**Background**

University and institute laboratories that study walking, balance, grasping and vision need a full-size humanoid research robot. Small machines can't work at furniture made for people, and wheeled ones can't be used to study gait. We plan to build 10 a year. We are a small robotics firm with assembly benches, electronics staff and a modest machine shop. Suppliers nearby offer casting, forging, moulding, printing, sheet-metal work, grinding, springs, rubber goods and circuit boards.

**Goals**

- 41 driven axes, the number that the users' whole-body control software addresses.
- Stand on one leg with the pelvis level for minutes, and walk on flat floors.
- Hold 1 kg in each hand with the arms stretched out. Reach at least 550 mm from the shoulder.
- Measure the ground's forces and moments in all six directions at each foot.
- See ahead with depth, and behind.
- Work for half an hour without a lead.

**Constraints**

- At most 1,600 mm tall, and at most 550 mm wide with the arms hanging, so that it walks between the legs of the laboratory's crane.
- At most 75 kg.
- It runs on 48 V, from its own store or from the laboratory's supply. It talks to the users' computers by Ethernet.
- When it is off, it hangs from the crane by two slings. Its covers must come off while it hangs.
- A stop on the robot and one in the operator's hand must each cut power to every drive. The robot must then sink, not drop.
- Dry indoor air, 10 to 30 °C.
- Parts and labour should stay below €150,000 a robot.

## Design

**What one leg has to hold**

I plan for 65 kg, good to 5 kg: about 17.6 kg a leg and 5 kg an arm. These are estimates until pieces are weighed.

On one leg with a level pelvis, the trunk hangs 90 mm inboard of the hip and the other leg 180 mm. The hip's roll holds (29.8 × 0.09 + 17.6 × 0.18) × 9.81 = 57 N m. With the knee bent 60° and the hip over the ankle, the knee holds 55 × 9.81 × 0.28 × sin 30° = 76 N m. With all the weight over a pad 51 mm to the side, the ankle's roll holds 33 N m.

**Sharing out 41 drives**

Six go to each leg, two to the waist, seven to each arm, five to each hand and three to the neck. The joints of legs, waist, shoulders and elbows, and the arms' twists, need high torque in little room: 24 axes. A 10 to 1 planetary gear would need 8.4 N m from the motor for an 84 N m knee. Through 160 to 1, a 0.75 N m motor does it with a gear efficiency of 70%: 0.75 × 160 × 0.7 = 84 N m. So these axes get strain wave gears with frameless motors, in four sizes. Each output turns on a crossed roller bearing.

The cost aim decides the other 17. Wrists and neck take bought 12 V servos, and the digits small gear motors.

The standard size 20 drive is rated 52 N m, and its motor gives no more than 0.5 × 160 × 0.7 = 56, too little for the hip's roll. A longer motor brings it to 64 N m, the gear's limit in a joint that hardly turns. The ankle's roll likewise goes from 21 to 42 N m.

**A hip no wider than the arms allow**

Yaw, roll and pitch meet in one point, which keeps the control simple. The roll drive fills the middle of the joint, so the pitch drive must go elsewhere. Placed outboard on the pitch axis, its 106 mm would reach from 142 to 248 mm off the robot's middle. A hand that just clears the thigh would still hit it. Placed inboard, it would run into the other leg.

I put it 140 mm down the thigh, where it works the hip by a crank, a rod and an equal lever of 42 mm. The ankle is built the same way. The knee has its drive on the axis.

At the ends of the hip's travel the lever stands 60° off its best angle, so the rod carries 180 / (0.042 × cos 60°) = 8.6 kN at peak torque. Its eyes have 48 mm² of section, which gives 179 MPa. Crank, rod and pins are therefore 42CrMo4, and the crank is one piece with its 15 mm journal.

**Plates rather than castings**

Ten robots need 20 thighs a year, too few for patterns or dies. Milling each limb from a block would waste most of the metal. The frames are 6 to 10 mm aluminium plates, cut by laser, most of which locate by tabs and are screwed into each other's edges. The mill then bores the seats, squares the edges that carry other plates, and reams the dowel holes. Dowels carry the torque at the output flanges. The hip yokes, the crosses and the force sensors have shapes that plate can't give, and are milled.

The shells are printed for the same reason: ABS for thighs, shanks, hips, pelvis and chest, tough resin for the rest, mostly with 2.5 mm walls. Indoor air lets them stay open at the joints, while seals keep the grease in the gears.

**Stops that save the cables**

People will turn the limbs by hand. Hip yaw, waist, shoulder pitch and arm twists therefore meet metal stops 2° past their range. A lug on the output flange runs in the window of the drive's plate. At the hip's yaw, 100 N m at a 26 mm radius presses 3.8 kN on 18 mm². That is 215 MPa, below the 503 at which the 7075 plate there yields. The waist's pitch has the same stop in 6061, which yields at 276. A blow at speed bears harder and has to be worked out. There are no buffers, so the controller must brake first.

**Fingers that close round things**

A motor at each finger joint won't fit: with its encoder it is 28 mm long, and a phalanx measures 26 mm from pin to pin. One motor in the palm winds a cord that curls all joints of a digit, and springs open them. That makes 16 joints that follow, 57 axes in all. The cord runs on brass rollers.

At a straight knuckle the rated torque is 0.1 × 7 / 3.3 = 0.21 N m. That is about 5 N from each finger at 39 mm, but under 3 N at the tip.

**Arms with a kilogram at the end**

The palm is 522 mm from the shoulder. The load takes 5.1 N m and the arm, with its centre taken at 260 mm, 12.8 N m. The shoulder is rated 21 N m. With the elbow bent, the upper twist sees 2.9 N m from the load. Its 7 N m leave 4.1 for the forearm and hand, or 2 kg at 200 mm. The elbow is rated 7.8 N m; its motor lies beside the axis and drives by belt.

The wrist's 1.6 N m lose 1.1 to the load, so the hand may take 0.5. With the trunk upright, both loaded arms stretched forward put 36 N m on the waist's pitch, of the 52 it is rated for.

**Feet that feel the floor**

The force sensor sits between sole and ankle, so that nearly all the floor's force passes through it. Three gauged beams join its hub to its rim. Stop posts should take over before a beam yields, which is to be tested.

**Power, signals and the stop**

Leading every motor's wires to the trunk would fill the joints with cable. Each of the 24 motors has its own board behind it, and one harness a limb brings 48 V, standby power and CAN. It runs in loops at the twisting joints and in a spiral drum at the shoulder. Between chest and pelvis, 175 mm of a leg's harness hang free, where 150 are needed.

A bought 48 V, 7.5 Ah lithium iron phosphate pack holds 360 Wh, so half an hour allows a mean of 720 W. The button on the back, the hand-held stop and a watchdog each open one contactor, which cuts all 41 drives. The boards stay awake on standby and short the windings, so that the joints sink slowly. Computer, cameras, laser scanner and attitude sensor are bought.

**Building and opening it**

Each drive is built on the bench. The pelvis comes first, then the legs, waist, chest, head and arms. Each section's shells go on once its cables are laid. The chest's back shell is slotted from its seam to the lifting eyes, so it comes off while the robot hangs. A long key reaches the battery's screws through the chest's roof.

**Check against the brief**

- Height: met, 1,440 of 1,600 mm. Width: met, 470 of 550 mm over the forearms, with the elbows bent 30° and the arms spread 2°. Straight down, the hands would hit the thighs.
- Mass: estimated at 65 kg and 70 at worst; to be weighed.
- 41 driven axes: met.
- One leg: the drives have the torque by calculation; whether the motors hold it for minutes without overheating has to be worked out. At 65 kg the hip's roll has 57 of 64 N m, the ankle's 33 of 42, the bent knee 76 of 84. At 70 kg they need 62, 35 and 82. Walking is to be tested. With all the weight on a toe pad the ankle's pitch needs 84 N m, its whole rating. At 70 kg it would need 91, which it can hold only briefly, so the controller must keep the weight within 120 mm ahead of the ankle, or the drive needs a longer motor.
- Reach: met, 620 mm to the fingertips, where 550 are asked.
- 1 kg a hand: the shoulder holds it by calculation, with 17.9 of 21 N m. With forearm and hand at 2 kg, the elbow has 6.7 of 7.8 and the upper twist 6.8 of 7, so those two aren't shown until forearm and hand are weighed. The wrist has little to spare; it and the grip are to be tested. The load needs a full grasp, since a pinch is weak.
- Six-way force measurement: to be tested by calibration.
- Vision: met behind, with a rear camera. Ahead look a stereo pair and a laser scanner; their view through the tinted visor is to be tested.
- Half an hour: to be tested.
- 48 V and Ethernet: met, with sockets on the back.
- Stops: both cut every drive. The hand-held button is bought apart and plugs into a socket on the back. The slow sinking is to be tested.
- Crane: met for hanging, with two M8 eyes of 140 kg each for at most 75 kg. Covers: missed for the neck's collar, a closed ring that comes off only after the head. It must be split in two, with screws that a key reaches below the helmet. Missed too for the upper arms' outer shells, held by the forearms, and the palm covers, held by the thumbs: each needs a slot to slip past. How the collar's halves are held and where the slots run has to be worked out; the model still has the closed collar and lacks these slots. Whether the helmet's back half comes off between the slings, and whether a key reaches the belly shells' screws under the chest, is to be tested. The eyes stand 96 mm behind the neck's axis, so the robot hangs leaning forward by an estimated 10°. It has no brakes and depends on the slings when off. A stop in mid-step would topple it, so the slings must stay on, barely slack, whenever it stands or walks. The jerk on the eyes and the chest's roof has to be worked out before release.
- Indoor air: met for dry air. The open joints would not suit dust or wet. How hot the motors get under the shells at 30 °C, holding still for minutes, has to be worked out.
- Ten a year: needs no casting patterns and no mould but the visor's forming tool. Whether the shop has the hours for 240 drives a year isn't shown and must be reckoned.
- Cost: not costed; parts and labour must be priced against the €150,000 before release. Bought servos and gear motors, laser-cut plate and printed shells serve it.

design.py (build123d, millimetres) builds the pieces and their assembly, and ends with product, the parts list, where each made piece names the folder of its shop programs. Its other words: bodies: what moves as one, the first standing still; joins: how the copies of a body hold; joints: a tree, each at 0 in the pose drawn; stops: copies that meet at the end of a range; loops: pins that close a linkage; couples: gears, screws, belts and cables; springs: their two ends; cables: drawn only; order: each copy with the way it comes from, and how far; show: about six seconds of the product at work; yearly: how many are made in a year; spec: the ratings, loads, sizes and flows of such a product; drives: what moves each axis; tools: tool points with their payload; balances: it walks, flies, swims or balances. Part 1 of 5:

FILE: design.py
"""Humanoid research robot: 41 driven axes among 57. It faces -y, its left is +x."""
import math
from contextlib import contextmanager
from dataclasses import dataclass, replace
from functools import cache, partial

from build123d import *

# ---------------------------------------------------------------- axes
ANKLE_Z, SHANK, THIGH, LEG_X = 106, 280, 280, 90
HIP_Z = ANKLE_Z + SHANK + THIGH
WAIST_Z = 935  # waist pitch axis
SHOULDER_X, SHOULDER_Z = 178, 1150
UPPER_ARM, FOREARM, WRIST = 235, 175, 42  # shoulder to elbow, elbow to the first wrist axis, first to second
ELBOW_AHEAD = 12  # the elbow's axis lies in front of the arm's middle, so that it folds to 140
NECK_Z = 1274  # neck pitch axis; the roll axis lies WRIST above it
KNUCKLE, PHALANX, FINGERTIP = 94, 26, 22  # second wrist axis to the knuckles, pin to pin, last pin to the tip
KNEE_FOLD, ELBOW_FOLD = 115, 140
SPANS = {"hip yaw": (-30, 30), "waist yaw": (-45, 45), "waist pitch": (-10, 20), "shoulder pitch": (-45, 135), "twist": (-90, 90)}
OVERRUN = 2  # these joints meet their end stops so many degrees past each end
POSE = {"left shoulder roll": 50, "left arm twist": 42, "left elbow": 77, "left forearm twist": 12, "left wrist tilt": 5, "left wrist bend": 25,
        "right shoulder pitch": -10, "right shoulder roll": 70, "right arm twist": 28, "right elbow": 40, "right forearm twist": -65, "right wrist tilt": -18, "right wrist bend": 18, "neck yaw": 5}
CURL = 10

# ---------------------------------------------------------------- skin
WALL, SEAM = 2.5, 0.6
LAND = 1  # a wall that is cut aslant ends in a land, not in a feather edge
LEG_DEEP = 70  # half the depth of thigh and shank
THIGH_WIDE, SHANK_WIDE = 77, 70  # half widths
THIGH_TOP, HIP_NOTCH, HIP_CHEEK, HIP_NECK = 57, 58, 44, 32  # above the hip; radii of notch and keyhole; half width of its neck
KNEE_SEAM, KNEE_CAP, KNEE_WIDE, KNEE_CHEEK = 22, 66, 57, 58  # seam above the knee; radius and half width of the cap; cheeks below the knee
SHANK_END, ARCH_WIDE, ARCH_TOP, ANKLE_CHEEK = 40, 45, 52, 35
CHEEK_FRONT, HIP_BALL = -70, 86.5  # face of the keyhole covers; the ball inside which the thigh's notch swings
HIP_TAB = (12, 56)  # the tab under a keyhole cover: its width, and its end below the hip
ANKLE_PORT, ANKLE_HUB = 40, 30  # the round opening in each side of the shank, and the cap in it
THIGH_SEAM, TOE_NOTCHES = -58, 16  # a groove across the thigh's sides; x of the two notches in the toe's lower edge
TOE, HEEL, FOOT_WIDE = -156, 98, 80
INSTEP_WINDOW, INSTEP_WINDOW_Z = (40, 28, 2), -19
SADDLE = (-80, -22)  # behind the window the instep dips to this y and z, so that the ankle bends to 45
CHEST_PANEL, CHEST_PANEL_Z = (90, 46, 15), 1108
CAP_RADIUS, CAP_DEEP, CAP_ROUND = 57, 63, 44  # shoulder cap: about the roll axis, along it, and between
CAP_OPENING = (45.8, 49.5)  # the arm swings in it: from the roll axis, and half its width
ELBOW_LIP = (2, -7, 80)  # the arc that ends the forearm's lip behind the barrel: x and z of its crown, and its radius
BELT_SEAT = [(50, 100), (-100, -36)]  # between these angles from its top a ledge backs the belt cover's seat
BARREL, BELT_COVER = 36, (34.5, 55)  # radius of the elbow's barrel; the belt cover's upper radius and its face
ELBOW_VENT, ELBOW_VENT_PITCH, ELBOW_VENT_Z = (6, 3), 14, 8  # four slots across the front of the barrel, above its axis
EAR_FACE, EAR_Y, EAR_RIM, EAR_CAP = 103, -2, 9, 2  # the raised panel leaves this rim, and is so thick
VISOR_WIDE, VISOR_LOW, VISOR_HIGH, VISOR_THICK, VISOR_LAP = 76, 1330, 1420, 1.5, 3
# Rows of the lofts: z, x0, x1, y0, y1, and the corner radius (boxy shells) or the fullness (2 is an ellipse)
FOOT_ROWS = [(-94, -80, 80, TOE, HEEL, 18), (-78, -80, 80, TOE, HEEL, 18), (-70, -79, 79, TOE + 6, HEEL - 1, 19), (-58, -76, 76, TOE + 42, HEEL - 3, 22), (-49, -68, 68, TOE + 78, HEEL - 10, 22)]
INSTEP_ROWS = [(-76, -47, 47, -144, -64, 5), (-38, -27, 27, -120, -64, 4), (-1, -26, 26, -120, -64, 4)]
PELVIS_ROWS = [(770, -137, 137, -94, 92, 30), (808, -138, 138, -95, 93, 30), (846, -136, 136, -94, 93, 30), (866, -128, 128, -93, 92, 28), (886, -117, 117, -92, 92, 24)]
BELLY_LOW, BELLY_HIGH, BELLY_WIDE, BELLY_RADIUS = 887, 965, 111.5, 92
CHEST_ROWS = [(948, -116, 116, -97, 97, 18), (1000, -118, 118, -98, 122, 18), (1055, -120, 120, -99, 156, 18), (1110, -120, 120, -99, 172, 18), (1160, -120, 120, -98, 172, 18), (1190, -120, 120, -96, 166, 18)]
CHEST_TOP = 1204
COLLAR_ROWS = [(1196, -50, 50, -46, 56, 2.4), (1214, -45, 45, -41, 50, 2.3), (1231, -42, 42, -38, 46, 2.3), (1246, -37, 37, -35, 40, 2.2)]
HELMET_ROWS = [(1254, -80, 80, -96, 72, 2.6), (1278, -96, 96, -110, 87, 2.8), (1310, -100, 100, -114, 96, 2.9), (1345, -99, 99, -112, 100, 3), (1380, -98, 98, -106, 99, 3.1),
               (1408, -96, 96, -97, 95, 3.2), (1425, -91, 91, -86, 88, 3.2), (1435, -78, 78, -68, 74, 3), (1440, -52, 52, -40, 50, 2.7)]
UPPER_ARM_ROWS = [(-50, -44, 44, -44, 44, 2), (-85, -45, 45, -45, 45, 2.1), (-120, -45, 45, -45, 45, 2.3), (-150, -45, 47, -45, 44, 2.8), (-180, -45, 48, -45, 42, 3.4), (-208, -45, 47, -45, 35, 3.6), (-234, -45, 45, -45, 24, 3.6)]
FOREARM_ROWS = [(-1, -43, 44, -33, 36, 3.4), (-30, -43, 45, -33, 48, 3.1), (-60, -43, 45, -33, 55, 2.6), (-95, -43, 45, -32, 56, 2.3), (-130, -42, 45, -30, 54, 2.2), (-165, -39, 40, -27, 51, 2)]
HAND_ROWS = [(-10.5, -18.5, 21, -27, 27, 3.6), (-24, -20, 22, -37, 37, 4), (-40, -22, 22.5, -43, 43, 4.6), (-62, -22, 22.5, -44, 44, 4.6), (-83, -10, 22, -44, 44, 5)]

# ---------------------------------------------------------------- drives
PLATE, WEB = 6, 8  # thickness of the plates, and of those that take screws in their edges
FLANGE_OUT, SPIGOT = 7, 2  # the output flange stands this far out of its housing, and its spigot out of the flange
LUG_WIDE, LUG_ANGLE, LUG_RELIEF = 10, 90, 3  # the stop lug on a flange's rim, and the radius of the notch at each of its roots
LUG_PLAY = 0.4  # between flange and plate; lug and plate also clear the bearing's other ring by as much
BOSS_D, BOSS_LONG = 40, 10  # the motor's end: seat of a thin section bearing 40 x 52 x 7
IDLER = (40, 52, 7)
ROTOR_BEARING, END_PLAY = (12, 21, 5), 0.2  # 6801; a shaft's shoulders are so much closer than its two bearings
SLIP = 0.03  # ball bearings are pressed on by their inner rings; the outer rings slide into their seats with this play, and are bonded
ROTOR_SEAT, IDLER_SEAT = round(ROTOR_BEARING[1] + SLIP, 2), round(IDLER[1] + SLIP, 2)
BOARD_D, BOARD_THICK, BOARD_HOLES = 50, 1.6, 33
LEAD, LEAD_BEND = 1.8, 5.4  # a phase's lead, or the seven thin ones of Hall sensors and thermistor together; their least bend
LEAD_HOLE, LEAD_RADIUS, LEAD_MOUTHS = 6, 15.5, (7, 9)  # their holes through the motor's end, countersunk outside and inside
PHASE_ANGLE, SENSOR_ANGLE, LEAD_RING = 90, 216, 1.5  # where these lie; over each the board has a ring of plated holes, of this radius
GUARD_HUB, GUARD_SEAT, GUARD_THICK, GUARD_GAP = (21.5, 24), 0.8, 1, 1  # the disc between the leads and the rotor, and its distance from that
PLUG_AT, SENSOR_PLUG_AT, SPUR = 16.5, (15, 11), 1.6  # a drive board's plugs; the flat spur that joins it to its limb's harness
BOARD_CAP = 6  # height of the cap over a board that no shell covers
SPINDLE, SPINDLE_WAY, SPINDLE_BUSH = 2, 3.4, (3.5, 3)  # a spindle brings the output's angle back through the hollow rotor to the board
ANGLE_MAGNET, MAGNET_GAP = (6, 2.5), 2  # on the spindle; it lies so far inside the motor's end
HALL_BOARD = 2.5  # the motor's three Hall sensors on their half ring, under the windings
FRONT_DOWELS, BACK_DOWELS = 30, 60  # angles at which a pair of dowels stands between the screws
WAVE_PIN = 6  # length of the pin that keys a wave generator or pulley to one wall of its hollow shaft
PAD = 0.5  # thermal pad under each drive board


@dataclass(frozen=True)
class Drive:
    """A strain wave drive along z. Its housing's face is z = 0, the output lies above it and the motor below."""
    size: int
    ratio: int
    rated: float  # N m and degrees a second at the output: the lesser of the gear's and of 70% of the motor's; the board limits the peak
    peak: float
    speed: float
    spline: tuple  # circular spline: outside, width, bolt circle, screw, holes
    cup: tuple  # flexspline: pitch circle, depth above the spline, boss, bore, bolt circle, screws, screw
    wave: tuple  # wave generator: hub, its reach below the spline, bore
    roller: tuple  # crossed roller bearing: bore, outside, width, rollers' circle
    motor: tuple  # outside, stack, length over the windings, stator's bore, rotor's bore, bare rim
    case: tuple  # outside, bolt circle, screw
    flange: tuple  # outside, spigot, bolt circle, screw
    lengths: tuple  # of the flexspline's and the spline's screws
    dowels: tuple  # in the flange: pin and circle; in the housing: pin
    boss_step: float = 1
    stack: str = ""  # names a longer motor

    motor_name = property(lambda self: f"{self.size}{self.stack}")
    cup_z = property(lambda self: -self.roller[2] - 2.5)
    seat_z = property(lambda self: self.cup_z - self.cup[1])
    spline_z = property(lambda self: self.seat_z - self.spline[1])
    back_z = property(lambda self: self.spline_z - 1)
    hub_z = property(lambda self: self.spline_z - self.wave[1])
    winding_z = property(lambda self: self.hub_z - 7.5)
    stack_z = property(lambda self: self.winding_z - (self.motor[2] + self.motor[1]) / 2)
    wall_z = property(lambda self: self.winding_z - self.motor[2] - 3.5)
    end_z = property(lambda self: self.wall_z - 3)
    idler_z = property(lambda self: self.end_z - self.boss_step)
    boss_z = property(lambda self: self.idler_z + 1 - BOSS_LONG)
    board_z = property(lambda self: self.boss_z - PAD)
    guard_z = property(lambda self: self.stack_z - 3.5 - GUARD_GAP)
    guarded = property(lambda self: self.motor[3] / 2 > LEAD_RADIUS)  # the rotor turns over the leads' holes
    slim = property(lambda self: self.motor[0] + 6)
    window = property(lambda self: round(self.roller[3]) + 4)


LEG = Drive(25, 160, 84, 180, 130, (85, 10, 75, 4, 16), (63.5, 21.8, 40, 20, 30, 8, 6), (25, 5.2, 11), (50, 80, 13, 64.3), (70, 10, 20, 51, 40, 2), (100, 92, 4), (60, 24, 42, 5), (18, 25), (5, 42, 4), 10.5)
HIP = Drive(20, 160, 52, 100, 150, (70, 7.5, 62, 3, 16), (50.8, 21.3, 32, 16, 24, 8, 5), (21, 4.7, 9), (40, 65, 10, 52), (60, 10, 19, 43, 33, 1.8), (82, 76, 3), (48, 18, 34, 4), (16, 20), (4, 34, 3))
SHOULDER = Drive(17, 120, 21, 54, 240, (60, 6.5, 54, 3, 12), (43.2, 21.4, 27.2, 11, 19, 6, 5), (19, 4.6, 8), (30, 55, 10, 42.1), (50, 8, 16, 35, 26, 1.6), (72, 66, 3), (39, 14, 24, 4), (16, 20), (3, 32, 3))
ARM = Drive(14, 100, 7, 19, 280, (50, 6, 44, 3, 6), (35.6, 18.5, 23, 11, 17, 6, 4), (14.6, 4, 6), (25, 41, 8, 32.7), (40, 8, 15.2, 25.5, 17, 1.5), (62, 56, 3), (30, 12, 20, 3), (14, 18), (3, 24.6, 3))
# On one leg the hip's roll holds 57 N m at most, and the ankle's 33 with the weight over a pad. Their longer motors give 84 and 42 N m;
# these joints hardly turn, so their gears bear the limit for mean torque, 64 and 51 N m
HIP_ROLL = replace(HIP, rated=64, peak=120, motor=(60, 15, 24, 43, 33, 1.8), stack=" long")
ANKLE_ROLL = replace(SHOULDER, rated=42, peak=70, motor=(50, 14, 22, 35, 26, 1.6), stack=" long")

# ---------------------------------------------------------------- leg frames
THIGH_INSIDE, SHANK_INSIDE = 52, 45  # half the room between the side plates
PLATE_DEEP, WEB_Y, WEB_HIGH, WEB_SCREWS, TAB = 65, 56, 70, 24, 20
ROD, LEVER, HIP_LEVER_ANGLE = 140, 42, -30  # hip and ankle pitch: a crank, a rod and an equal lever on the cross
THIGH_WEB_Z, SHANK_WEB_Z = -130, -140
TRUNNION, ROD_PIN, EYE = 14, 15, 12.5  # journals, and the radius of the rod's eyes: the rod pushes with up to 8.6 kN
TRUNNION_SHANK, LEVER_SHANK, TRUNNION_BORE = (13, 13), (14, 22), 5  # pressed in, until the cone up to the journal sits in the hole's chamfer
LEVER_HALF, LEVER_WALL, LEVER_ROOT = 11, 34, 2  # the lever's block; the wall under it begins so far from the roll axis, with this fillet
TIGHT, PIN_TIGHT = 0.04, 0.02  # interference of those shanks, and of the dowel pins; a dowel has as much play in its second piece
JOURNAL, CIRCLIP, PIN_END = 7.1, (14.3, 1.1), 0.8  # a pin's length in its bush; groove for DIN 471 15 x 1; what is left beyond it
CABLE_CLIPS, CLIP_RISE, CLIP_REACH = [(4, -97), (14, -188)], 4.2, 11  # y and z on the thigh; from the cable's middle to the plate and to the screw
ROLL_FACE = -53  # y of the roll drives' faces in hip and ankle
YOKE_WIDE, YOKE_TOP, YOKE_BAR = 23, 105, 14
SOLE_Z, SOLE_PAD = -100, (44, 40, 6)
SENSOR_Y, SENSOR_RIM, SENSOR_HUB, SENSOR_TOP, FORK_BASE = -18, (96, 72, 16), 40, -72, 10
BASE_SCREWS, BASE_DOWELS = 16, 25  # from the middle of a fork's base, in ankle and waist
BEAM_LOW, BEAM_TOP, BEAM_WIDE, BEAM_ROOT = 2.5, 13.5, 14, 2  # a sensor's beams: above the sole, across, and the fillet at their roots
BEAM_SPAN, GAUGES = (38, 74), (24.5, 31.5)  # the diameters between which the beams are free; they bend most at both ends, and the gauges lie at these radii
STOP_POST, STOP_ANGLES, STOP_GAP = 8, (60, 120, 240, 300), 0.25

# ---------------------------------------------------------------- trunk
PELVIS_FLOOR, PELVIS_ROOF, PELVIS_WALL_Y, PELVIS_WALL_WIDE = HIP_Z + YOKE_TOP + FLANGE_OUT, 872, 50, 112
WAIST_BASE, WAIST_FACE = PELVIS_ROOF + FLANGE_OUT, 38
DECK_Z, CHEST_INSIDE, ROOF_Z, CHEST_FRONT, CHEST_BACK = 1000, 106, 1188, -70, 78
SHOULDER_SPACER, SERVICE_Y, SERVICE_Z, SERVICE_SHEET = 9, 165, 1136, 3
BATTERY = (112, 196, 92)
EYE_BOLT = (95, 96)  # 135 from the neck's axis; the helmet sweeps 121
ARM_CABLE_SLOT, ARM_CABLE_Z = (36, 12), SHOULDER_Z - 43  # the harness passes it aslant, and so do its plugs
DRUM_RADIUS, DRUM_WALL = 48, 2  # the arm's harness winds in this drum like a clock spring

# ---------------------------------------------------------------- arms, hands and head
SHOULDER_FACE, SHOULDER_FOOT = -42, -48  # y of the roll drive's face; z of the twist drive's flange
ARM_SIDE, ARM_BAR, UPPER_BAR = 32, 14, (16, 20)  # inner face of the long plates; half width of the forearm's, and of the upper arm's at its top and its collar
YOKE_HIGH, FOOT_HALF = 25, 25  # half height of the yoke; half width of the link's foot
FOREARM_FACE = -127
TWIST_MIDDLE = 90  # in the middle of its range a twist drive's flange stands at this angle to its plate
ELBOW_CABLE = (-194, -40)  # it passes behind the elbow: z where it leaves the upper arm and enters the forearm, laid into the shells' seams
BELT_PITCH, BELT_TEETH, BELT_WIDE, MOTOR_TEETH, GEAR_TEETH, BELT_CENTRES, ELBOW_MOTOR_Y = 2, 93, 6, 20, 30, 65, 3  # GT2 186
TENSIONER, THROW = 10.5, 2.5  # the tensioner lies so far off the pulleys' line, on an eccentric
ELBOW_MOTOR_Z = -UPPER_ARM + math.sqrt(BELT_CENTRES ** 2 - (ELBOW_MOTOR_Y + ELBOW_AHEAD) ** 2)
SERVO_WIDE, SERVO_NOSE, SERVO_TAIL, SERVO_THICK, HORN, HORN_CIRCLE = 28.5, 11.25, 35.25, 34, 19, 16
SHEET, THIN, HOLDER = 2, 1.5, 41  # bent brackets; a holder's base lies this far from its servo's axis
FINGER_WIDE, FINGER_PITCH, FINGER_FAN, FINGER_PIN, TONGUE, GROOVE = 16, 19.5, 3, 3, 9.6, 6.8
HUB, PALM_SIDE, TIP_SIDE, KNUCKLE_BACK, GROOVE_FLOOR = 5, 9.7, 8, 7.5, 2.3  # radius round a pin; faces of a finger, from its pins
SPRING_WIRE, SPRING_COIL, SPRING_TURNS, SPRING_LEG = 0.7, 6.4, 8, 10
# Degrees by which each is wound up in a straight joint. A knuckle's gives 14 N mm, against 11 from the finger's weight; they match the cord's arms, so a free finger's joints turn alike
SPRING_WOUND = {"Knuckle spring": 54, "Finger spring": 40}
THUMB_AT, THUMB_LEAN = (-40, -25, -53), 60  # the thumb's pin, parallel to the fingers' and across from the index; how far the open thumb stands off the palm
THUMB, THUMB_END, THUMB_BEND = 39, 18, 30  # from its pin to its end part, which is bent back so that its pad faces the index's
PAD_WIDE = 12  # so wide are the tips' pads, and the thumb, which so passes the middle finger
HAND_SEAM, HAND_WALL = 12, 2
CORD, SPOOL, SPOOL_STUB = 0.6, 6, 4.2  # the cord, of braided UHMWPE for 400 N; the spool's barrel, and its bearing in the knuckle
ROLLER, ROLLER_RIM, ROLLER_PIN = 3.4, 4.6, 2  # between the spool and the tip the cord touches only these rollers
KNUCKLE_ROLLER, PHALANX_ROLLER, CORD_ANCHOR = (-7.4, 2.6, 16), (-7.4, 0, -PHALANX / 2), (-5.8, 0, -9.6)  # the cord's eye lies round a pin in the tip
CORD_ARM, CORD_MEAN_ARM = 7, 9.5  # about a straight knuckle; and the mean of all joints, as a finger curls
MOTOR_WALL, MOTOR_LONG = 26, 28  # from a knuckle's pin back to its motor's face; the motor with its encoder
HEAD_PLATE_Z, HEAD_PLATE_WIDE = NECK_Z + WRIST + HOLDER, 80


# ================================================================ ways of building
LOW = (Align.CENTER, Align.CENTER, Align.MIN)
X, Y, Z = Vector(1, 0, 0), Vector(0, 1, 0), Vector(0, 0, 1)
ORIGIN, FAR = (0, 0, 0), 500


def facing(way, at=(0, 0, 0), x=None):
    """A place whose z points along way."""
    way = Vector(way).normalized()
    return Location(Plane(at, x or (Y if abs(way.X) > 0.9 else X - way * way.X), way))


def polar(radius, angle):
    return radius * math.cos(math.radians(angle)), radius * math.sin(math.radians(angle))


def block(x0, x1, y0, y1, z0, z1, mode=Mode.ADD):
    add(Solid.make_box(abs(x1 - x0), abs(y1 - y0), abs(z1 - z0), Plane((min(x0, x1), min(y0, y1), min(z0, z1)))), mode=mode)


def rod(d, start, way, length, mode=Mode.ADD):
    add(Solid.make_cylinder(d / 2, length, Plane(start, z_dir=way)), mode=mode)


def outline(corners):
    """A face inside corners (u, v) or (u, v, radius)."""
    with BuildSketch() as face:
        Polygon(*[c[:2] for c in corners], align=None)
        for c in corners:
            if len(c) > 2 and c[2]:
                fillet(face.vertices().sort_by_distance((c[0], c[1], 0))[0], c[2])
    return upright(face.face())


def upright(face):
    return face if face.normal_at().Z > 0 else -face


def belted(*wheels):
    """The face that a band round these circles (u, v, radius), given anticlockwise, encloses."""
    edges, normals = [], []
    for (u0, v0, r0), (u1, v1, r1) in zip(wheels, wheels[1:] + wheels[:1]):
        normals.append(math.degrees(math.atan2(v1 - v0, u1 - u0) - math.acos((r0 - r1) / math.hypot(u1 - u0, v1 - v0))))
    on = lambda wheel, angle: Vector(*wheel[:2]) + Vector(*polar(wheel[2], angle))
    for k, wheel in enumerate(wheels):
        come, go = normals[k - 1], normals[k]
        edges += [Edge.make_three_point_arc(on(wheel, come), on(wheel, come + (go - come) % 360 / 2), on(wheel, go)), Edge.make_line(on(wheel, go), on(wheels[(k + 1) % len(wheels)], go))]
    return upright(Face(Wire(edges)))


ACROSS = {"x": Plane.YZ, "y": Plane.XZ, "z": Plane.XY}


def prism(face, axis, start, end, mode=Mode.ADD):
    """Extrudes a face along an axis; its u, v are (y, z), (x, z) or (x, y)."""
    way = {"x": X, "y": Y, "z": Z}[axis]
    extrude((ACROSS[axis] * face).moved(Pos(way * start)), amount=abs(end - start), dir=way if end > start else -way, mode=mode)


def turned(corners, mode=Mode.ADD):
    """Revolves corners (diameter, z) about z; a third number chamfers that corner."""
    points = []
    for before, c, after in zip(corners[-1:] + corners[:-1], corners, corners[1:] + corners[:1]):
        here = Vector(c[0] / 2, 0, c[1])
        points += [here + (Vector(n[0] / 2, 0, n[1]) - here).normalized() * c[2] for n in (before, after)] if len(c) > 2 else [here]
    revolve(Face(Wire.make_polygon(points)), Axis.Z, mode=mode)


def boxy(rows, inset=0, ruled=False):
    """A loft through rounded rectangles."""
    wires = [outline([(x, y, r - inset) for x, y in ((x0 + inset, y0 + inset), (x1 - inset, y0 + inset), (x1 - inset, y1 - inset), (x0 + inset, y1 - inset))]).outer_wire().moved(Pos(0, 0, z)) for z, x0, x1, y0, y1, r in rows]
    return Solid.make_loft(wires, ruled)


def even(rows, count):
    """Rows at even steps, on curves that pass through the given ones and never overshoot them."""
    steps = [math.hypot(b[0] - a[0], max(abs(v - u) for u, v in zip(a[1:5], b[1:5]))) for a, b in zip(rows, rows[1:])]
    rates = [[(v - u) / h for u, v in zip(a, b)] for a, b, h in zip(rows, rows[1:], steps)]
    slopes = [rates[0], *([2 * p * q / (p + q) if p * q > 0 else 0 for p, q in zip(a, b)] for a, b in zip(rates, rates[1:])), rates[-1]]
    for i in range(count):
        s, k = i * sum(steps) / (count - 1), 0
        while k < len(steps) - 1 and s > steps[k]:
            s, k = s - steps[k], k + 1
        t, h = s / steps[k], steps[k]
        yield [(1 + 2 * t) * (1 - t) ** 2 * a + t * (1 - t) ** 2 * h * p + t * t * (3 - 2 * t) * b + t * t * (t - 1) * h * q for a, b, p, q in zip(rows[k], rows[k + 1], slopes[k], slopes[k + 1])]


def flowing(rows, inset=0):
    """A loft through full ellipses."""
    wires = []
    for z, x0, x1, y0, y1, n in even(rows, 2 * len(rows)):
        a, b = (x1 - x0) / 2 - inset, (y1 - y0) / 2 - inset
        ways = [polar(1, 15 * k + 97.5) for k in range(24)]
        points = [Vector((x0 + x1) / 2 + a * c * (f := (abs(c) ** n + abs(s) ** n) ** (-1 / n)), (y0 + y1) / 2 + b * s * f, z) for c, s in ways]
        wires.append(Wire([Edge.make_spline(points, periodic=True, parameters=list(range(25)))]))
    return Solid.make_loft(wires)


def flat(*faces, less=()):
    """Faces joined into one, less others."""
    with BuildSketch() as whole:
        add(faces)
        if less:
            add(less, mode=Mode.SUBTRACT)
    return upright(whole.face())


def disc(u, v, radius):
    return Face(Wire.make_circle(radius, Plane((u, v, 0))))


def past(rows, first, last):
    """The same rows, with the first and the last moved along z: a room runs past an open end and stops short of a closed one."""
    return [(rows[0][0] + first, *rows[0][1:]), *rows[1:-1], (rows[-1][0] + last, *rows[-1][1:])]


def run_on(rows, first, last):
    """As past, but the end rows keep the slope of the wall."""
    on = lambda end, near, by: (end[0] + by, *(a + (a - b) * by / (end[0] - near[0]) for a, b in zip(end[1:5], near[1:5])), end[5])
    return [on(*rows[:2], first), *rows[1:-1], on(rows[-1], rows[-2], last)]


def rounded(u0, u1, v0, v1, radius=0):
    return outline([(u0, v0, radius), (u1, v0, radius), (u1, v1, radius), (u0, v1, radius)])


# ================================================================ screws and their holes
CAP, SUNK, DOME, TAPPING, DOWEL = "ISO4762", "ISO10642", "ISO7380", "TAPPING", "ISO 8734"
DOWEL_HOLES = [round(d + side * PIN_TIGHT, 2) for d in (2, 3, 4, 5) for side in (-1, 1)]
PITCH = {1.6: 0.35, 2: 0.4, 2.5: 0.45, 3: 0.5, 4: 0.7, 5: 0.8, 6: 1, 8: 1.25}
CLEARANCE = {1.6: 1.8, 2: 2.4, 2.5: 2.9, 2.9: 3.4, 3: 3.4, 4: 4.5, 5: 5.5, 6: 6.6}
HEAD = {1.6: 3, 2: 3.8, 2.5: 4.5, 2.9: 5.5, 3: 5.5, 4: 7, 5: 8.5, 6: 10}
KEY = {1.6: 1.5, 2: 1.5, 2.5: 2, 3: 2.5, 4: 3, 5: 4, 6: 5}


@dataclass(frozen=True)
class Bolts:
    """Like screws that clamp the thickness grip. A seat lies under a head, with z pointing out of the work."""
    kind: str
    d: float
    length: float
    grip: float
    seats: tuple

    def at(self, place):
        return replace(self, seats=tuple(place * seat for seat in self.seats))

    def __add__(self, other):
        return replace(self, seats=self.seats + other.seats)


def bolts(kind, d, length, grip, way, points):
    return Bolts(kind, d, length, grip, tuple(facing(way, p) for p in points))


def both(screws):
    """The screws that a function gives for the two sides."""
    return screws(1) + screws(-1)


def bolt_circle(kind, d, length, grip, way, z, circle, count, start=0):
    return bolts(kind, d, length, grip, way, [(*polar(circle / 2, start + 360 * k / count), z) for k in range(count)])


@cache
def cutter(*corners):
    with BuildPart() as tool:
        turned([(0, corners[0][1]), *corners] + ([(0, corners[-1][1])] if corners[-1][0] else []))
    return tool.solid()


def bore_at(screws, tool):
    add([tool.moved(seat) for seat in screws.seats], mode=Mode.SUBTRACT)


def clear(screws, sunk=0, depth=None):
    """Clearance holes, countersunk for sunk heads, or counterbored by sunk."""
    hole, head, depth = CLEARANCE[screws.d], 2.24 * screws.d, depth or screws.grip
    well = int((1.9 * screws.d if screws.kind == DOME else HEAD[screws.d]) + 1.25) if screws.kind != SUNK else head
    top = [(head, 0), (hole, (hole - head) / 2)] if screws.kind == SUNK else [(well, 0), (hole, 0)] if sunk else [(hole, 0)]
    bore_at(screws, cutter(*([(well, sunk)] if sunk else []), *top, (hole, -depth)))


def tap(screws, through=0):
    """Tapped holes under the grip: right through that thickness, or blind with the tap drill's point."""
    d, top = screws.d, -screws.grip
    if screws.kind == TAPPING:
        bore_at(screws, cutter((0.8 * d, top), (0.8 * d, -screws.length - 0.5)))
    elif through:
        bore_at(screws, cutter((d, top), (d, top - through)))
    else:
        core, full, drilled = d - PITCH[d], -screws.length - 1.5 * PITCH[d], -screws.length - 3.2 * PITCH[d]
        bore_at(screws, cutter((d, top), (d, full), (core, full), (core, drilled), (0, drilled - 0.3 * core)))


def dowels(d, way, points, between=0):
    """Pins that stand out of a face toward way; between: a spacer that they pass."""
    return bolts(DOWEL, d, 2 * (d + 1 + math.ceil(between / 2)), d + 1, way, points)


def dowel_pair(d, way, z, circle, angle, between=0):
    return dowels(d, way, [(*polar(side * circle / 2, angle), z) for side in (1, -1)], between)


def sink_dowels(pins, play=-PIN_TIGHT):
    """Blind reamed holes."""
    d, deep = pins.d + play, pins.grip + 0.7
    bore_at(pins, cutter((d, 0), (d, -deep), (0, -deep - 0.3 * d)))


def pass_dowels(pins, thick=PLATE):
    """Reamed holes through the piece that is laid on."""
    bore_at(pins, cutter((pins.d + PIN_TIGHT, thick), (pins.d + PIN_TIGHT, 0)))


def threads(screws, depth):
    """The tapped holes of a bought unit, listed."""
    return [{"male": False, "d": screws.d, "pitch": PITCH[screws.d], "from": listed((seat * Pos(0, 0, -screws.grip)).position), "to": listed((seat * Pos(0, 0, -screws.grip - depth)).position)} for seat in screws.seats]


def listed(vector):
    return [round(v, 4) for v in vector]


def make_screw(kind, d, length):
    head, high, key = {CAP: (HEAD[d], d, KEY.get(d)), SUNK: (2.24 * d, 0, KEY.get(d, 0) * 0.8), DOME: (1.9 * d, 0.55 * d, KEY.get(d, 0) * 0.8), TAPPING: (HEAD[d], 0.83 * d, 0.7 * d)}[kind]
    top = {CAP: [(head, 0), (head, high, 0.1 * d), (0, high)], SUNK: [(head, 0), (0, 0)]}.get(kind, [(head, 0), (head, 0.15 * high), (0.85 * head, 0.6 * high), (0.52 * head, high), (0, high)])
    with BuildPart() as screw:
        turned([(0, -length), (d, -length, d * (0.4 if kind == TAPPING else 0.1)), (d, -0.62 * d if kind == SUNK else 0), *top])
        with BuildSketch(Plane.XY.offset(high)):
            RegularPolygon(key / 2, 6, major_radius=False)
        extrude(amount=-0.42 * d, mode=Mode.SUBTRACT)
    return screw.part


def make_ring(bore, outside, wide):
    """A ring of a ball bearing, a washer or a spacer, standing on z = 0."""
    with BuildPart() as ring:
        turned([(bore, 0), (outside, 0), (outside, wide), (bore, wide)])
    return ring.part


def make_nut(d, flats, high):
    with BuildPart() as nut:
        with BuildSketch():
            RegularPolygon(flats / 2, 6, major_radius=False)
            Circle(d / 2, mode=Mode.SUBTRACT)
        extrude(amount=high)
    return nut.part


def make_pin(d, length):
    with BuildPart() as pin:
        turned([(0, 0), (d, 0, 0.1 * min(d, 5)), (d, length, 0.1 * min(d, 5)), (0, length)])
    return pin.part


# ================================================================ the list of pieces
PIECES, SHAPES = {}, {}
FRAME, STRONG, BENT, SHELL = "aluminium 6061-T6", "aluminium 7075-T6", "aluminium 5052-H32", "ABS"
DARK, BRIGHT, WHITE = "black anodised aluminium", "aluminium", "white paint"


def made(name, shape, material=FRAME, finish=DARK, **more):
    PIECES[name], SHAPES[name] = {"folder": name.lower().replace(" ", "_"), "material": material, "finish": finish} | more, shape


def bought(name, shape, sold_as, material=None, finish=None, grams=None, **more):
    PIECES[name], SHAPES[name] = {"bought": sold_as} | {k: v for k, v in dict(material=material, finish=finish, grams=grams).items() if v} | more, shape


# ================================================================ strain wave drives, in four sizes
def cup_turn(d):
    """It keeps the cup's screws as far from the six output screws as can be."""
    return 180 / math.lcm(d.cup[5], 6)


def cup_screws(d):
    grip = 4.5 + 0.084 * d.cup[0] + 1.5
    return bolt_circle(CAP, d.cup[6], d.lengths[0], grip, -Z, 2 - d.roller[2] - grip, d.cup[4], d.cup[5], cup_turn(d))


def spline_screws(d):
    """One in every hole: by friction alone they hold 420, 200, 130 and 53 N m in the four sizes."""
    return bolt_circle(CAP, d.spline[3], d.lengths[1], d.spline[1] + d.wave[1] + 2.5, -Z, d.hub_z - 2.5, d.spline[2], d.spline[4])


def motor_screws(d, count=3):
    return bolt_circle(CAP, 3, 20, 15, -Z, d.back_z - 15, d.case[1], count, 30)


def mount_screws(d):
    """Through the plate that carries the drive and clamps its bearing's outer ring."""
    return bolt_circle(SUNK, d.case[2], 4 * d.case[2], PLATE, Z, PLATE, d.case[1], 6)


def output_screws(d, grip=PLATE):
    return bolt_circle(SUNK, d.flange[3], next(n for n in (12, 14, 16, 20, 25) if n >= grip + 1.5 * d.flange[3]), grip, Z, FLANGE_OUT + grip, d.flange[2], 6)


def board_screws(d, cap=0):
    return bolt_circle(CAP, 2.5, 6 + cap, BOARD_THICK + PAD + cap, -Z, d.board_z - BOARD_THICK - cap, BOARD_HOLES, 2)


def output_dowels(d, spacer=0):
    return dowel_pair(d.dowels[0], Z, FLANGE_OUT, d.dowels[1], FRONT_DOWELS, spacer)


def mount_dowels(d):
    """They centre the housing on its plate and take its torque."""
    return dowel_pair(d.dowels[2], Z, 0, d.case[1], FRONT_DOWELS)


def back_dowels(d):
    """The same, where a cross carries the housing by its back."""
    return dowel_pair(d.dowels[2], -Z, d.back_z, d.case[1], BACK_DOWELS)


def stop_window(d, turns):
    """It has room for the flange's lug while the flange turns between these angles; its two shoulders are the joint's end stops."""
    first, last = LUG_ANGLE + min(turns) - OVERRUN, LUG_ANGLE + max(turns) + OVERRUN
    flank = lambda angle, side: [tuple(Vector(out, side * LUG_WIDE / 2).rotate(Axis.Z, angle))[:2] for out in (0, FAR)]
    way = outline([*flank(first, -1), polar(FAR, (first + last) / 2), *flank(last, 1)[::-1]])
    with BuildSketch() as window:
        Circle(d.window / 2)
        add(way, mode=Mode.INTERSECT)
        Circle(d.flange[0] / 2 + LUG_PLAY)
    return window.face()


def seat_drive(d, place, doweled=True, turns=None):
    """The window and holes of a plate that carries a drive; turns: the flange's range, if the plate stops it."""
    add(Solid.make_cylinder(d.window / 2, LUG_PLAY if turns else PLATE).moved(place), mode=Mode.SUBTRACT)
    if turns:
        add(Solid.extrude(stop_window(d, turns), Z * PLATE).moved(place), mode=Mode.SUBTRACT)
    clear(mount_screws(d).at(place))
    if doweled:
        pass_dowels(mount_dowels(d).at(place))


def seat_flange(d, place, grip=PLATE):
    """The pilot and holes of a plate on a drive's flange."""
    add(Solid.make_cylinder(d.flange[1] / 2, grip).moved(place * Pos(0, 0, FLANGE_OUT)), mode=Mode.SUBTRACT)
    clear(output_screws(d, grip).at(place))
    pass_dowels(output_dowels(d).at(place), grip)


def seat_idler(mouth, way, thick):
    """The seat of a fork's bearing, with a lead-in at its mouth."""
    add(cutter((IDLER_SEAT + 1, 0), (IDLER_SEAT, -0.5), (IDLER_SEAT, -thick)).moved(facing(-way, mouth)), mode=Mode.SUBTRACT)


def make_gear_housing(d):
    case, bearing, cup, spline = d.case[0], d.roller[1], round(d.cup[0] + 2.5), d.spline[0]
    with BuildPart() as housing:
        turned([(case, 0, 0.5), (bearing, 0, 0.5), (bearing, -d.roller[2]), (cup, -d.roller[2]), (cup, d.seat_z), (spline, d.seat_z), (spline, d.back_z, 0.3), (case, d.back_z, 0.5)])
        tap(mount_screws(d))
        tap(spline_screws(d))
        tap(motor_screws(d, 6))
        sink_dowels(mount_dowels(d))
        if d in (HIP, SHOULDER):
            sink_dowels(back_dowels(d))
    return housing.part


def flange_blank(d):
    """The flange as it is turned; the three smaller sizes have a collar for their stop lug."""
    outside, spigot, bore, low, tip = d.flange[0], d.flange[1] - 0.04, d.roller[0], 2 - d.roller[2], d.window - 2 * LUG_PLAY
    collar = [] if d is LEG else [(outside, LUG_PLAY), (tip, LUG_PLAY), (tip, PLATE), (outside, PLATE)]
    with BuildPart() as blank:
        turned([(0, low), (bore, low, 0.3), (bore, 0), (outside, 0), *collar, (outside, FLANGE_OUT, 0.5), (spigot, FLANGE_OUT), (spigot, FLANGE_OUT + SPIGOT, 0.5), (0, FLANGE_OUT + SPIGOT)])
    return blank.part


def beside_lug(d):
    """What is milled off the collar. The lug is left, with flat flanks that run out in notches."""
    rim, half = d.flange[0] / 2, LUG_WIDE / 2
    root, aside = math.sqrt((rim + LUG_PLAY) ** 2 - half ** 2), half + LUG_RELIEF
    ring = flat(disc(0, 0, d.window / 2), less=[disc(0, 0, rim), rounded(0, FAR, -aside, aside)])
    return flat(ring, *(belted((root, v, LUG_RELIEF), (d.window, v, LUG_RELIEF)) for v in (-aside, aside))).rotate(Axis.Z, LUG_ANGLE)


def make_output_flange(d):
    with BuildPart() as flange:
        add(flange_blank(d))
        if d is not LEG:
            prism(beside_lug(d), "z", 0, FLANGE_OUT, Mode.SUBTRACT)
        tap(cup_screws(d))
        tap(output_screws(d, WEB))
        sink_dowels(output_dowels(d))
    return flange.part


def make_clamp_disc(d):
    """Clamps the bearing's inner ring and centres the flexspline. The shims that take up the rings' width are left out"""
    bore, spigot, face = d.roller[0] - 0.04, d.cup[3] - 0.04, -d.roller[2]
    with BuildPart() as clamp:
        turned([(0, face + 2), (bore, face + 2, 0.3), (bore, face), (d.flange[0], face), (d.flange[0], d.cup_z, 0.5), (spigot, d.cup_z), (spigot, d.cup_z - 2.5, 0.5), (0, d.cup_z - 2.5)])
        clear(cup_screws(d))
        rod(SPINDLE - PIN_TIGHT, ORIGIN, -Z, FAR, Mode.SUBTRACT)
    return clamp.part


def make_cup_washer(d):
    with BuildPart() as washer:
        Cylinder(d.cup[2] / 2 + 1, 1.5, align=LOW)
        Hole(SPINDLE_WAY / 2)
        with PolarLocations(d.cup[4] / 2, d.cup[5], cup_turn(d)):
            Hole(CLEARANCE[d.cup[6]] / 2)
    return washer.part


def pin_turn(d):
    """The wave generator's pin lies midway between two of the spline's screws."""
    return Rot(0, 0, 180 / d.spline[4] - 90)


def make_shield(d):
    """Closes the gear's grease room and carries the rotor's front bearing."""
    outside, room, step, seat, back = d.spline[0] - 0.04, round(d.cup[0] + 1), d.spline[2] - HEAD[d.spline[3]] - 1, ROTOR_SEAT, d.hub_z - 6.5
    with BuildPart() as shield:
        turned([(outside, d.spline_z, 0.3), (room, d.spline_z), (room, d.hub_z - 0.5), (18, d.hub_z - 0.5), (18, d.hub_z - 1.5), (seat, d.hub_z - 1.5), (seat, back, 0.3), (step, back, 0.5), (step, d.hub_z - 2.5), (outside, d.hub_z - 2.5, 0.3)])
        clear(spline_screws(d))
        add(Solid.make_cylinder(1.2, 20, Plane((0, room / 2 - 2, d.spline_z - d.wave[1] / 2), z_dir=Y)).moved(pin_turn(d)), mode=Mode.SUBTRACT)  # lets that pin in; the next housing covers it
    return shield.part


def shaft_front(d):
    """The nose for the wave generator and the front bearing's seat, as corners."""
    nose, tip = d.wave[2], d.seat_z + 0.5
    return [(0, tip), (nose, tip, 0.5), (nose, d.hub_z), (ROTOR_BEARING[0], d.hub_z, 0.3), (ROTOR_BEARING[0], d.hub_z - 6.5), (14.6, d.hub_z - 6.5)]


def shaft_back(d):
    """The rotor's seat, the rear bearing's, and the stub that guides the spindle."""
    seat, top, low, end = d.motor[4] - SLIP, d.stack_z + d.motor[1] + 2, d.stack_z - 2, d.boss_z + MAGNET_GAP
    return [(14.6, top), (seat, top, 0.3), (seat, low), (d.motor[4] + 2, low), (d.motor[4] + 2, low - 1.5), (14.6, low - 1.5), (14.6, d.wall_z + END_PLAY), (ROTOR_BEARING[0], d.wall_z + END_PLAY),
            (ROTOR_BEARING[0], d.wall_z - 5.5, 0.3), (11, d.wall_z - 5.5), (11, end, 0.5), (0, end)]


def spindle_way(end, room):
    """Bores a shaft for the spindle; from its end: room for the magnet, then the bush's seat."""
    wide, bush = ANGLE_MAGNET[0] + 1, end + room + SPINDLE_BUSH[1] + 1
    mouth = [(wide, end), (wide, end + room)] if room else []
    turned([(0, end), *mouth, (SPINDLE_BUSH[0], end + room), (SPINDLE_BUSH[0], bush), (SPINDLE_WAY, bush), (SPINDLE_WAY, 0), (0, 0)], Mode.SUBTRACT)


def wave_pin(z):
    return facing(Y, (0, SPINDLE_WAY / 2, z))


def make_rotor_shaft(d):
    with BuildPart() as shaft:
        turned(shaft_front(d) + shaft_back(d))
        spindle_way(d.boss_z + MAGNET_GAP, ANGLE_MAGNET[1] + 0.5)
        rod(2 - PIN_TIGHT, (0, -10, d.spline_z - d.wave[1] / 2), Y, 20, Mode.SUBTRACT)  # through both walls, so that a punch drives the pin out
    return shaft.part


def motor_room(d):
    """The inside of a motor housing as corners, from its end to its mouth."""
    stator, ledge = d.motor[0] + 0.05, d.motor[0] - 2 * d.motor[5] + 0.4
    mouth = [(ROTOR_SEAT, d.wall_z - GUARD_SEAT, 0.3), (GUARD_HUB[1], d.wall_z - GUARD_SEAT), (GUARD_HUB[1], d.wall_z)] if d.guarded else [(ROTOR_SEAT, d.wall_z, 0.3)]
    return [(23, d.boss_z), (23, d.boss_z + 3), (18, d.boss_z + 3), (18, d.wall_z - 5), (ROTOR_SEAT, d.wall_z - 5), *mouth, (ledge, d.wall_z), (ledge, d.stack_z),
            (stator, d.stack_z), (stator, d.winding_z, 0.5), (d.spline[0], d.winding_z), (d.spline[0], d.back_z, 0.3)]


def motor_end(d):
    return [(BOSS_D + 3, d.end_z), (BOSS_D + 3, d.idler_z), (BOSS_D, d.idler_z), (BOSS_D, d.boss_z, 0.5)]


def motor_holes(d):
    """The leads bend into the inner countersinks; the outer ones keep the metal 1 mm off the board's lands."""
    (outer, inner), long = LEAD_MOUTHS, d.wall_z - d.boss_z
    inside = [(LEAD_HOLE, (inner - LEAD_HOLE) / 2 - long), (inner, -long)] if d.guarded else [(LEAD_HOLE, -long)]
    way = cutter((outer, 0), (LEAD_HOLE, (LEAD_HOLE - outer) / 2), *inside)
    tap(board_screws(d))
    add([way.moved(facing(-Z, (*polar(LEAD_RADIUS, angle), d.boss_z))) for angle in (PHASE_ANGLE, SENSOR_ANGLE)], mode=Mode.SUBTRACT)


def make_lead_guard(d):
    """Holds the leads down on the housing's end wall, which is its z = 0. It goes in through the stator, before the rotor does."""
    bore, hub, outside, top = GUARD_HUB[0], GUARD_HUB[1] - 0.1, d.motor[3] - 1, d.guard_z - d.wall_z
    with BuildPart() as guard:
        turned([(bore, -GUARD_SEAT), (hub, -GUARD_SEAT, 0.3), (hub, top - GUARD_THICK), (outside, top - GUARD_THICK, 0.3), (outside, top), (bore, top)])
    return guard.part


def make_motor_housing(d):
    slim, flange = d.slim - 0.05, d.back_z - 15
    with BuildPart() as housing:
        turned(motor_room(d) + [(d.case[0], d.back_z, 0.5), (d.case[0], flange, 0.5), (slim, flange), (slim, d.end_z, 0.5)] + motor_end(d))
        clear(motor_screws(d))
        motor_holes(d)
    return housing.part


def make_retainer(d):
    """Clamps the bearing's outer ring where no plate does."""
    with BuildPart() as ring:
        Cylinder(d.case[0] / 2 + 1.5, PLATE, align=LOW)
        seat_drive(d, Location(), doweled=False)
    return ring.part


def make_circular_spline(d):
    with BuildPart() as ring:
        turned([(1.002 * d.cup[0], d.seat_z), (d.spline[0], d.seat_z, 0.5), (d.spline[0], d.spline_z), (1.002 * d.cup[0], d.spline_z)])  # its fine teeth are drawn smooth
        with Locations((0, 0, d.seat_z)), PolarLocations(d.spline[2] / 2, d.spline[4]):
            Hole(d.spline[3] / 2 + 0.25)
    return ring.part


def make_flexspline(d):
    cup, t, top, boss = 0.993 * d.cup[0], 0.012 * d.cup[0], d.cup_z, d.cup[2]
    with BuildPart() as spline:
        turned([(d.cup[3], top), (boss, top), (boss, top - t / 2), (cup - t, top - t / 2, 3.5 * t), (cup - t, d.seat_z + t), (cup, d.seat_z), (cup, d.spline_z + 0.3), (cup - 3 * t, d.spline_z + 0.3),
                (cup - 3 * t, top - 1.5 * t, 3 * t), (boss, top - 1.5 * t), (boss, top - 7 * t), (d.cup[3], top - 7 * t)])
        clear(cup_screws(d))
    return spline.part


def make_wave_generator(d):
    plug, balls, low = 0.95 * d.cup[0], 0.82 * d.cup[0], d.spline_z + 0.3
    with BuildPart() as wave:  # the oval is drawn round
        turned([(d.wave[2], d.seat_z), (plug, d.seat_z), (plug, low), (balls + 3, low), (balls + 3, low + 2), (balls - 3, low + 2), (balls - 3, low), (d.wave[0], low), (d.wave[0], d.hub_z), (d.wave[2], d.hub_z)])
        rod(2, (0, -20, d.spline_z - d.wave[1] / 2), Y, 40, Mode.SUBTRACT)
    return wave.part


def make_roller_ring(d, outer):
    bore, outside, wide, circle = d.roller
    side, far, v = (circle + 0.5, outside, 2) if outer else (circle - 0.5, bore, 2)
    with BuildPart() as ring:  # the rollers are drawn as a ridge on the inner ring
        turned([(far, 0, 0.3), (side, 0), (side, v - wide / 2), (side + 2 * v, -wide / 2), (side, -v - wide / 2), (side, -wide), (far, -wide, 0.3)])
    return ring.part


def make_stator(d):
    with BuildPart() as stack:
        turned([(d.motor[3], d.stack_z), (d.motor[0], d.stack_z), (d.motor[0], d.stack_z + d.motor[1]), (d.motor[3], d.stack_z + d.motor[1])])
    return stack.part


def make_windings(d):
    inner, outer, tall = d.motor[3] + 2, d.motor[0] - 2 * d.motor[5] - 0.4, (d.motor[2] - d.motor[1]) / 2
    with BuildPart() as coils:
        for z, end in ((d.stack_z, d.stack_z - tall), (d.stack_z + d.motor[1], d.winding_z)):
            turned([(inner, z), (outer, z), (outer, end, 1), (inner, end, 1)])
        hall_board = flat(disc(0, 0, outer / 2 - 1), less=[disc(0, 0, inner / 2 + 1), rounded(-FAR, FAR, -FAR, 0)])
        prism(hall_board.rotate(Axis.Z, SENSOR_ANGLE + 30), "z", d.stack_z - tall, d.stack_z - tall - HALL_BOARD)
    return coils.part


def make_rotor(d):
    with BuildPart() as rotor:
        turned([(d.motor[4], d.stack_z - 2), (d.motor[3] - 1.2, d.stack_z - 2), (d.motor[3] - 1.2, d.stack_z + d.motor[1] + 2), (d.motor[4], d.stack_z + d.motor[1] + 2)])
    return rotor.part


def make_drive_board():
    """Motor controller and encoder: a sensor chip underneath looks at the output's magnet."""
    with BuildPart() as board:
        Cylinder(BOARD_D / 2, BOARD_THICK, align=LOW)
        with PolarLocations(BOARD_HOLES / 2, 2):
            Hole(1.35)
    return board.part


def make_thermal_pad():
    with BuildPart() as pad:
        Cylinder(BOSS_D / 2, PAD, align=LOW)
        Hole(11.5)
        with PolarLocations(BOARD_HOLES / 2, 2):
            Hole(1.45)
        with Locations(polar(LEAD_RADIUS, -PHASE_ANGLE), polar(LEAD_RADIUS, -SENSOR_ANGLE)):
            Hole(LEAD_HOLE / 2)
    return pad.part


def make_board_cap():
    """It stands on the board's face, held by the board's screws; the harness is tied to its bridge."""
    room, skirt, screws = BOARD_D + 1, -BOARD_THICK - PAD, bolt_circle(CAP, 2.5, 6 + BOARD_CAP, BOARD_CAP, Z, BOARD_CAP, BOARD_HOLES, 2)
    with BuildPart() as cap:
        turned([(0, BOARD_CAP), (room + 4, BOARD_CAP, 1), (room + 4, skirt), (room, skirt), (room, BOARD_CAP - 1.6), (0, BOARD_CAP - 1.6)])
        add(posts(screws, 5.6, BOARD_CAP))
        block(-9, 9, 0, FAR, skirt, 3, Mode.SUBTRACT)  # for the spur
        prism(flat(rounded(-4, 4, BOARD_CAP - 1, BOARD_CAP + 3, 0.8), less=[rounded(-2, 2, BOARD_CAP, BOARD_CAP + 1.5)]), "y", -3, 3)
        clear(screws)
    return cap.part

for d, torque, grams in ((LEG, 0.75, (89, 106, 72)), (HIP, 0.5, (68, 72, 54)), (SHOULDER, 0.25, (40, 45, 33)), (ARM, 0.1, (30, 31, 22)), (HIP_ROLL, 0.75, (120, 72, 73)), (ANKLE_ROLL, 0.5, (85, 45, 50))):
    sold = f"frameless brushless motor {d.motor[0]} x {d.motor[1]} with Hall sensors and thermistor, 48 V, {torque} N m"
    made(f"Rotor shaft {d.motor_name}", partial(make_rotor_shaft, d), "stainless steel 303", "stainless steel")
    bought(f"Stator {d.motor_name}", partial(make_stator, d), sold, "laminated silicon steel", "steel", grams[0])
    bought(f"Windings {d.motor_name}", partial(make_windings, d), sold, "copper, potted", "copper", grams[1])
    bought(f"Rotor {d.motor_name}", partial(make_rotor, d), sold, "steel ring with neodymium magnets", "nickel", grams[2])
for d, gear, roller in ((LEG, (87, 210, 84, 126), (20.9, 157, 113)), (HIP, (52, 130, 56, 84), (10.6, 93, 67)), (SHOULDER, (31, 75, 30, 45), (8.36, 71, 49)), (ARM, (7.8, 45, 18, 27), (3.83, 29, 21))):
    made(f"Gear housing {d.size}", partial(make_gear_housing, d))
    made(f"Output flange {d.size}", partial(make_output_flange, d), STRONG, BRIGHT)
    made(f"Clamp disc {d.size}", partial(make_clamp_disc, d), STRONG, BRIGHT)
    made(f"Cup washer {d.size}", partial(make_cup_washer, d), "stainless steel 304", "stainless steel")
    made(f"Bearing shield {d.size}", partial(make_shield, d), FRAME, BRIGHT)
    made(f"Motor housing {d.size}", partial(make_motor_housing, d))
    if d.guarded:
        made(f"Lead guard {d.size}", partial(make_lead_guard, d), "phenolic laminate", "brown plastic")
    if d is not LEG:
        made(f"Retainer {d.size}", partial(make_retainer, d))
    sold = f"strain wave reducer {'CSF' if d is ARM else 'CSG'}-{d.size}-{d.ratio}-2A, cup set with a cross-drilled hub, {gear[0]} N m at 2000 rpm"
    bought(f"Circular spline {d.size}", partial(make_circular_spline, d), sold, "cast iron", "grey steel", gear[1])
    bought(f"Flexspline {d.size}", partial(make_flexspline, d), sold, "alloy steel", "bright steel", gear[2])
    bought(f"Wave generator {d.size}", partial(make_wave_generator, d), sold, "bearing steel", "bright steel", gear[3])
    sold = "crossed roller bearing {} x {} x {} with seals, {} kN".format(*d.roller[:3], roller[0])
    bought(f"Roller bearing outer ring {d.size}", partial(make_roller_ring, d, True), sold, "bearing steel", "ground steel", roller[1])
    bought(f"Roller bearing inner ring {d.size}", partial(make_roller_ring, d, False), sold, "bearing steel", "ground steel", roller[2])
# The 6801 has a rubber seal on each side (2RS), which keeps the grease in the gear
bought("Rotor bearing outer ring", partial(make_ring, 15.2, 21, 5), "BEARING 6801")
bought("Rotor bearing inner ring", partial(make_ring, 12, 14.9, 5), "BEARING 6801")
bought("Fork bearing outer ring", partial(make_ring, 44.3, IDLER[1], IDLER[2]), "thin section bearing 40 x 52 x 7, radial, sealed, 3.4 kN", "bearing steel", "ground steel", 19)
bought("Fork bearing inner ring", partial(make_ring, IDLER[0], 44, IDLER[2]), "thin section bearing 40 x 52 x 7, radial, sealed, 3.4 kN", "bearing steel", "ground steel", 13)
bought("Encoder magnet", partial(make_ring, SPINDLE + 0.05, *ANGLE_MAGNET), "ring magnet 6 x 2 x 2.5, magnetised across", "neodymium", "nickel", 0.47)
bought("Spindle bush", partial(make_ring, SPINDLE + 0.04, *SPINDLE_BUSH), "plain polymer bush 2 x 3.5 x 3", "POM", "grey plastic", 0.03)
bought("Wave pin", partial(make_pin, 2, WAVE_PIN), f"ISO2338 2x{WAVE_PIN}")
made("Drive board", make_drive_board, "FR4", "green")
made("Thermal pad", make_thermal_pad, "silicone", "grey rubber")


# ================================================================ legs: both are the same
ROLL_DRIVE = facing(-Y, (0, ROLL_FACE, 0))
YAW_DRIVE = facing(-Z, (0, 0, YOKE_TOP + FLANGE_OUT))
CHEEK_Y = ROLL_FACE - FLANGE_OUT


def side_drive(inside, z):
    """Where a pitch drive sits on a leg's driving side plate."""
    return facing(X, (inside, 0, z), Z)


def web_screws(inside, z, side):
    return bolts(SUNK, 4, 16, PLATE, X * side, [(side * (inside + PLATE), y, z + dz) for y in (-WEB_Y, WEB_Y) for dz in (-WEB_SCREWS, WEB_SCREWS)])


def side_screws(face, spots, d=4, length=8):
    """A shell's screws into both sides of a frame."""
    return both(lambda s: bolts(DOME, d, length, 3, X * s, [(s * (face + 3), *p) for p in spots]))


def back_shell_screws(z):
    return bolts(DOME, 4, 8, 3, Y, [(x, WEB_Y + WEB / 2 + 3, z + dz) for x in (-20, 20) for dz in (-28, 28)])


THIGH_FRONT_SCREWS = side_screws(THIGH_INSIDE + PLATE, [(-44, -78), (-36, -205)])
SHANK_FRONT_SCREWS = side_screws(SHANK_INSIDE + PLATE, [(-44, -88), (-36, -205)])


def clip_seat(y, z):
    return facing(-X, (-THIGH_INSIDE - PLATE, y, z))


CLIP_SCREW = bolts(DOME, 4, 8, 2.4, Z, [(CLIP_REACH, 0, 2.4)])


def side_plate(corners, inside, web_z, side, shell_screws):
    """The outline of a leg's side plate, with the slots and holes for its webs and shell."""
    x0, x1 = side * inside, side * (inside + PLATE)
    prism(outline(corners), "x", x0, x1)
    for y in (-WEB_Y, WEB_Y):
        block(x0, x1, y - WEB / 2 - 0.1, y + WEB / 2 + 0.1, web_z - TAB / 2 - 0.1, web_z + TAB / 2 + 0.1, Mode.SUBTRACT)
    clear(web_screws(inside, web_z, side))
    tap(shell_screws, PLATE)


def make_thigh_plate(side):
    x = side * THIGH_INSIDE
    corners = [(-22, 22, 21), (-22, -25, 30), (-PLATE_DEEP, -80, 30), (-PLATE_DEEP, -172, 30), (-36, -240, 60), (-36, -THIGH - 36, 35), (36, -THIGH - 36, 35), (36, -240, 60), (PLATE_DEEP, -172, 30), (PLATE_DEEP, -88, 14),
               *([(4, -62, 16), (4, -26, 8), (22, -10, 10)] if side > 0 else [(22, -25, 30)]), (22, 22, 21)]  # the driving side makes way for the lever
    with BuildPart() as plate:
        side_plate(corners, THIGH_INSIDE, THIGH_WEB_Z, side, THIGH_FRONT_SCREWS)
        rod(TRUNNION + 2, (x, 0, 0), X * side, PLATE, Mode.SUBTRACT)
        rod(26, (x, 0, -222), X * side, PLATE, Mode.SUBTRACT)
        if side > 0:
            seat_drive(LEG, side_drive(THIGH_INSIDE, -ROD))
            seat_flange(LEG, side_drive(SHANK_INSIDE, -THIGH))
        else:
            rod(BOARD_D + 10, (x, 0, -ROD), -X, PLATE, Mode.SUBTRACT)
            rod(26, (x, 0, -70), -X, PLATE, Mode.SUBTRACT)
            seat_idler((x, 0, -THIGH), -X, PLATE)
            for spot in CABLE_CLIPS:
                tap(CLIP_SCREW.at(clip_seat(*spot)), PLATE)
    return plate.part


def make_shank_plate(side):
    x = side * SHANK_INSIDE
    corners = [(-54, 54, 53), (-54, -40, 60), (-PLATE_DEEP, -95, 40), (-PLATE_DEEP, -190, 30), (-20, -255, 30), (-20, -SHANK - 20, 19), (20, -SHANK - 20, 19),
               *([(20, -270, 10), (12, -255, 8), (12, -218, 16)] if side > 0 else [(20, -255, 30)]), (PLATE_DEEP, -190, 14), (PLATE_DEEP, -95, 40), (54, -40, 60), (54, 54, 53)]
    with BuildPart() as plate:
        side_plate(corners, SHANK_INSIDE, SHANK_WEB_Z, side, SHANK_FRONT_SCREWS)
        rod(TRUNNION + 2, (x, 0, -SHANK), X * side, PLATE, Mode.SUBTRACT)
        rod(24, (x, 0, -70), X * side, PLATE, Mode.SUBTRACT)
        for z in (0, ROD - SHANK):
            if side > 0:
                seat_drive(LEG, side_drive(SHANK_INSIDE, z))
            else:
                rod(BOSS_D + 3.1, (x, 0, z), -X, PLATE, Mode.SUBTRACT)  # steadies the motor's end
        if side < 0:
            rod(24, (x, 0, -212), -X, PLATE, Mode.SUBTRACT)
    return plate.part


def make_web(inside):
    with BuildPart() as web:
        Box(2 * inside, WEB, WEB_HIGH)
        Box(2 * (inside + PLATE - 0.5), WEB, TAB)
        prism(rounded(18 - inside, inside - 18, -19, 19, 12), "y", -WEB, WEB, Mode.SUBTRACT)
        for side in (1, -1):
            tap(web_screws(inside, 0, side).at(Pos(0, -WEB_Y, 0)))
        tap(back_shell_screws(0).at(Pos(0, -WEB_Y, 0)), WEB)
    return web.part
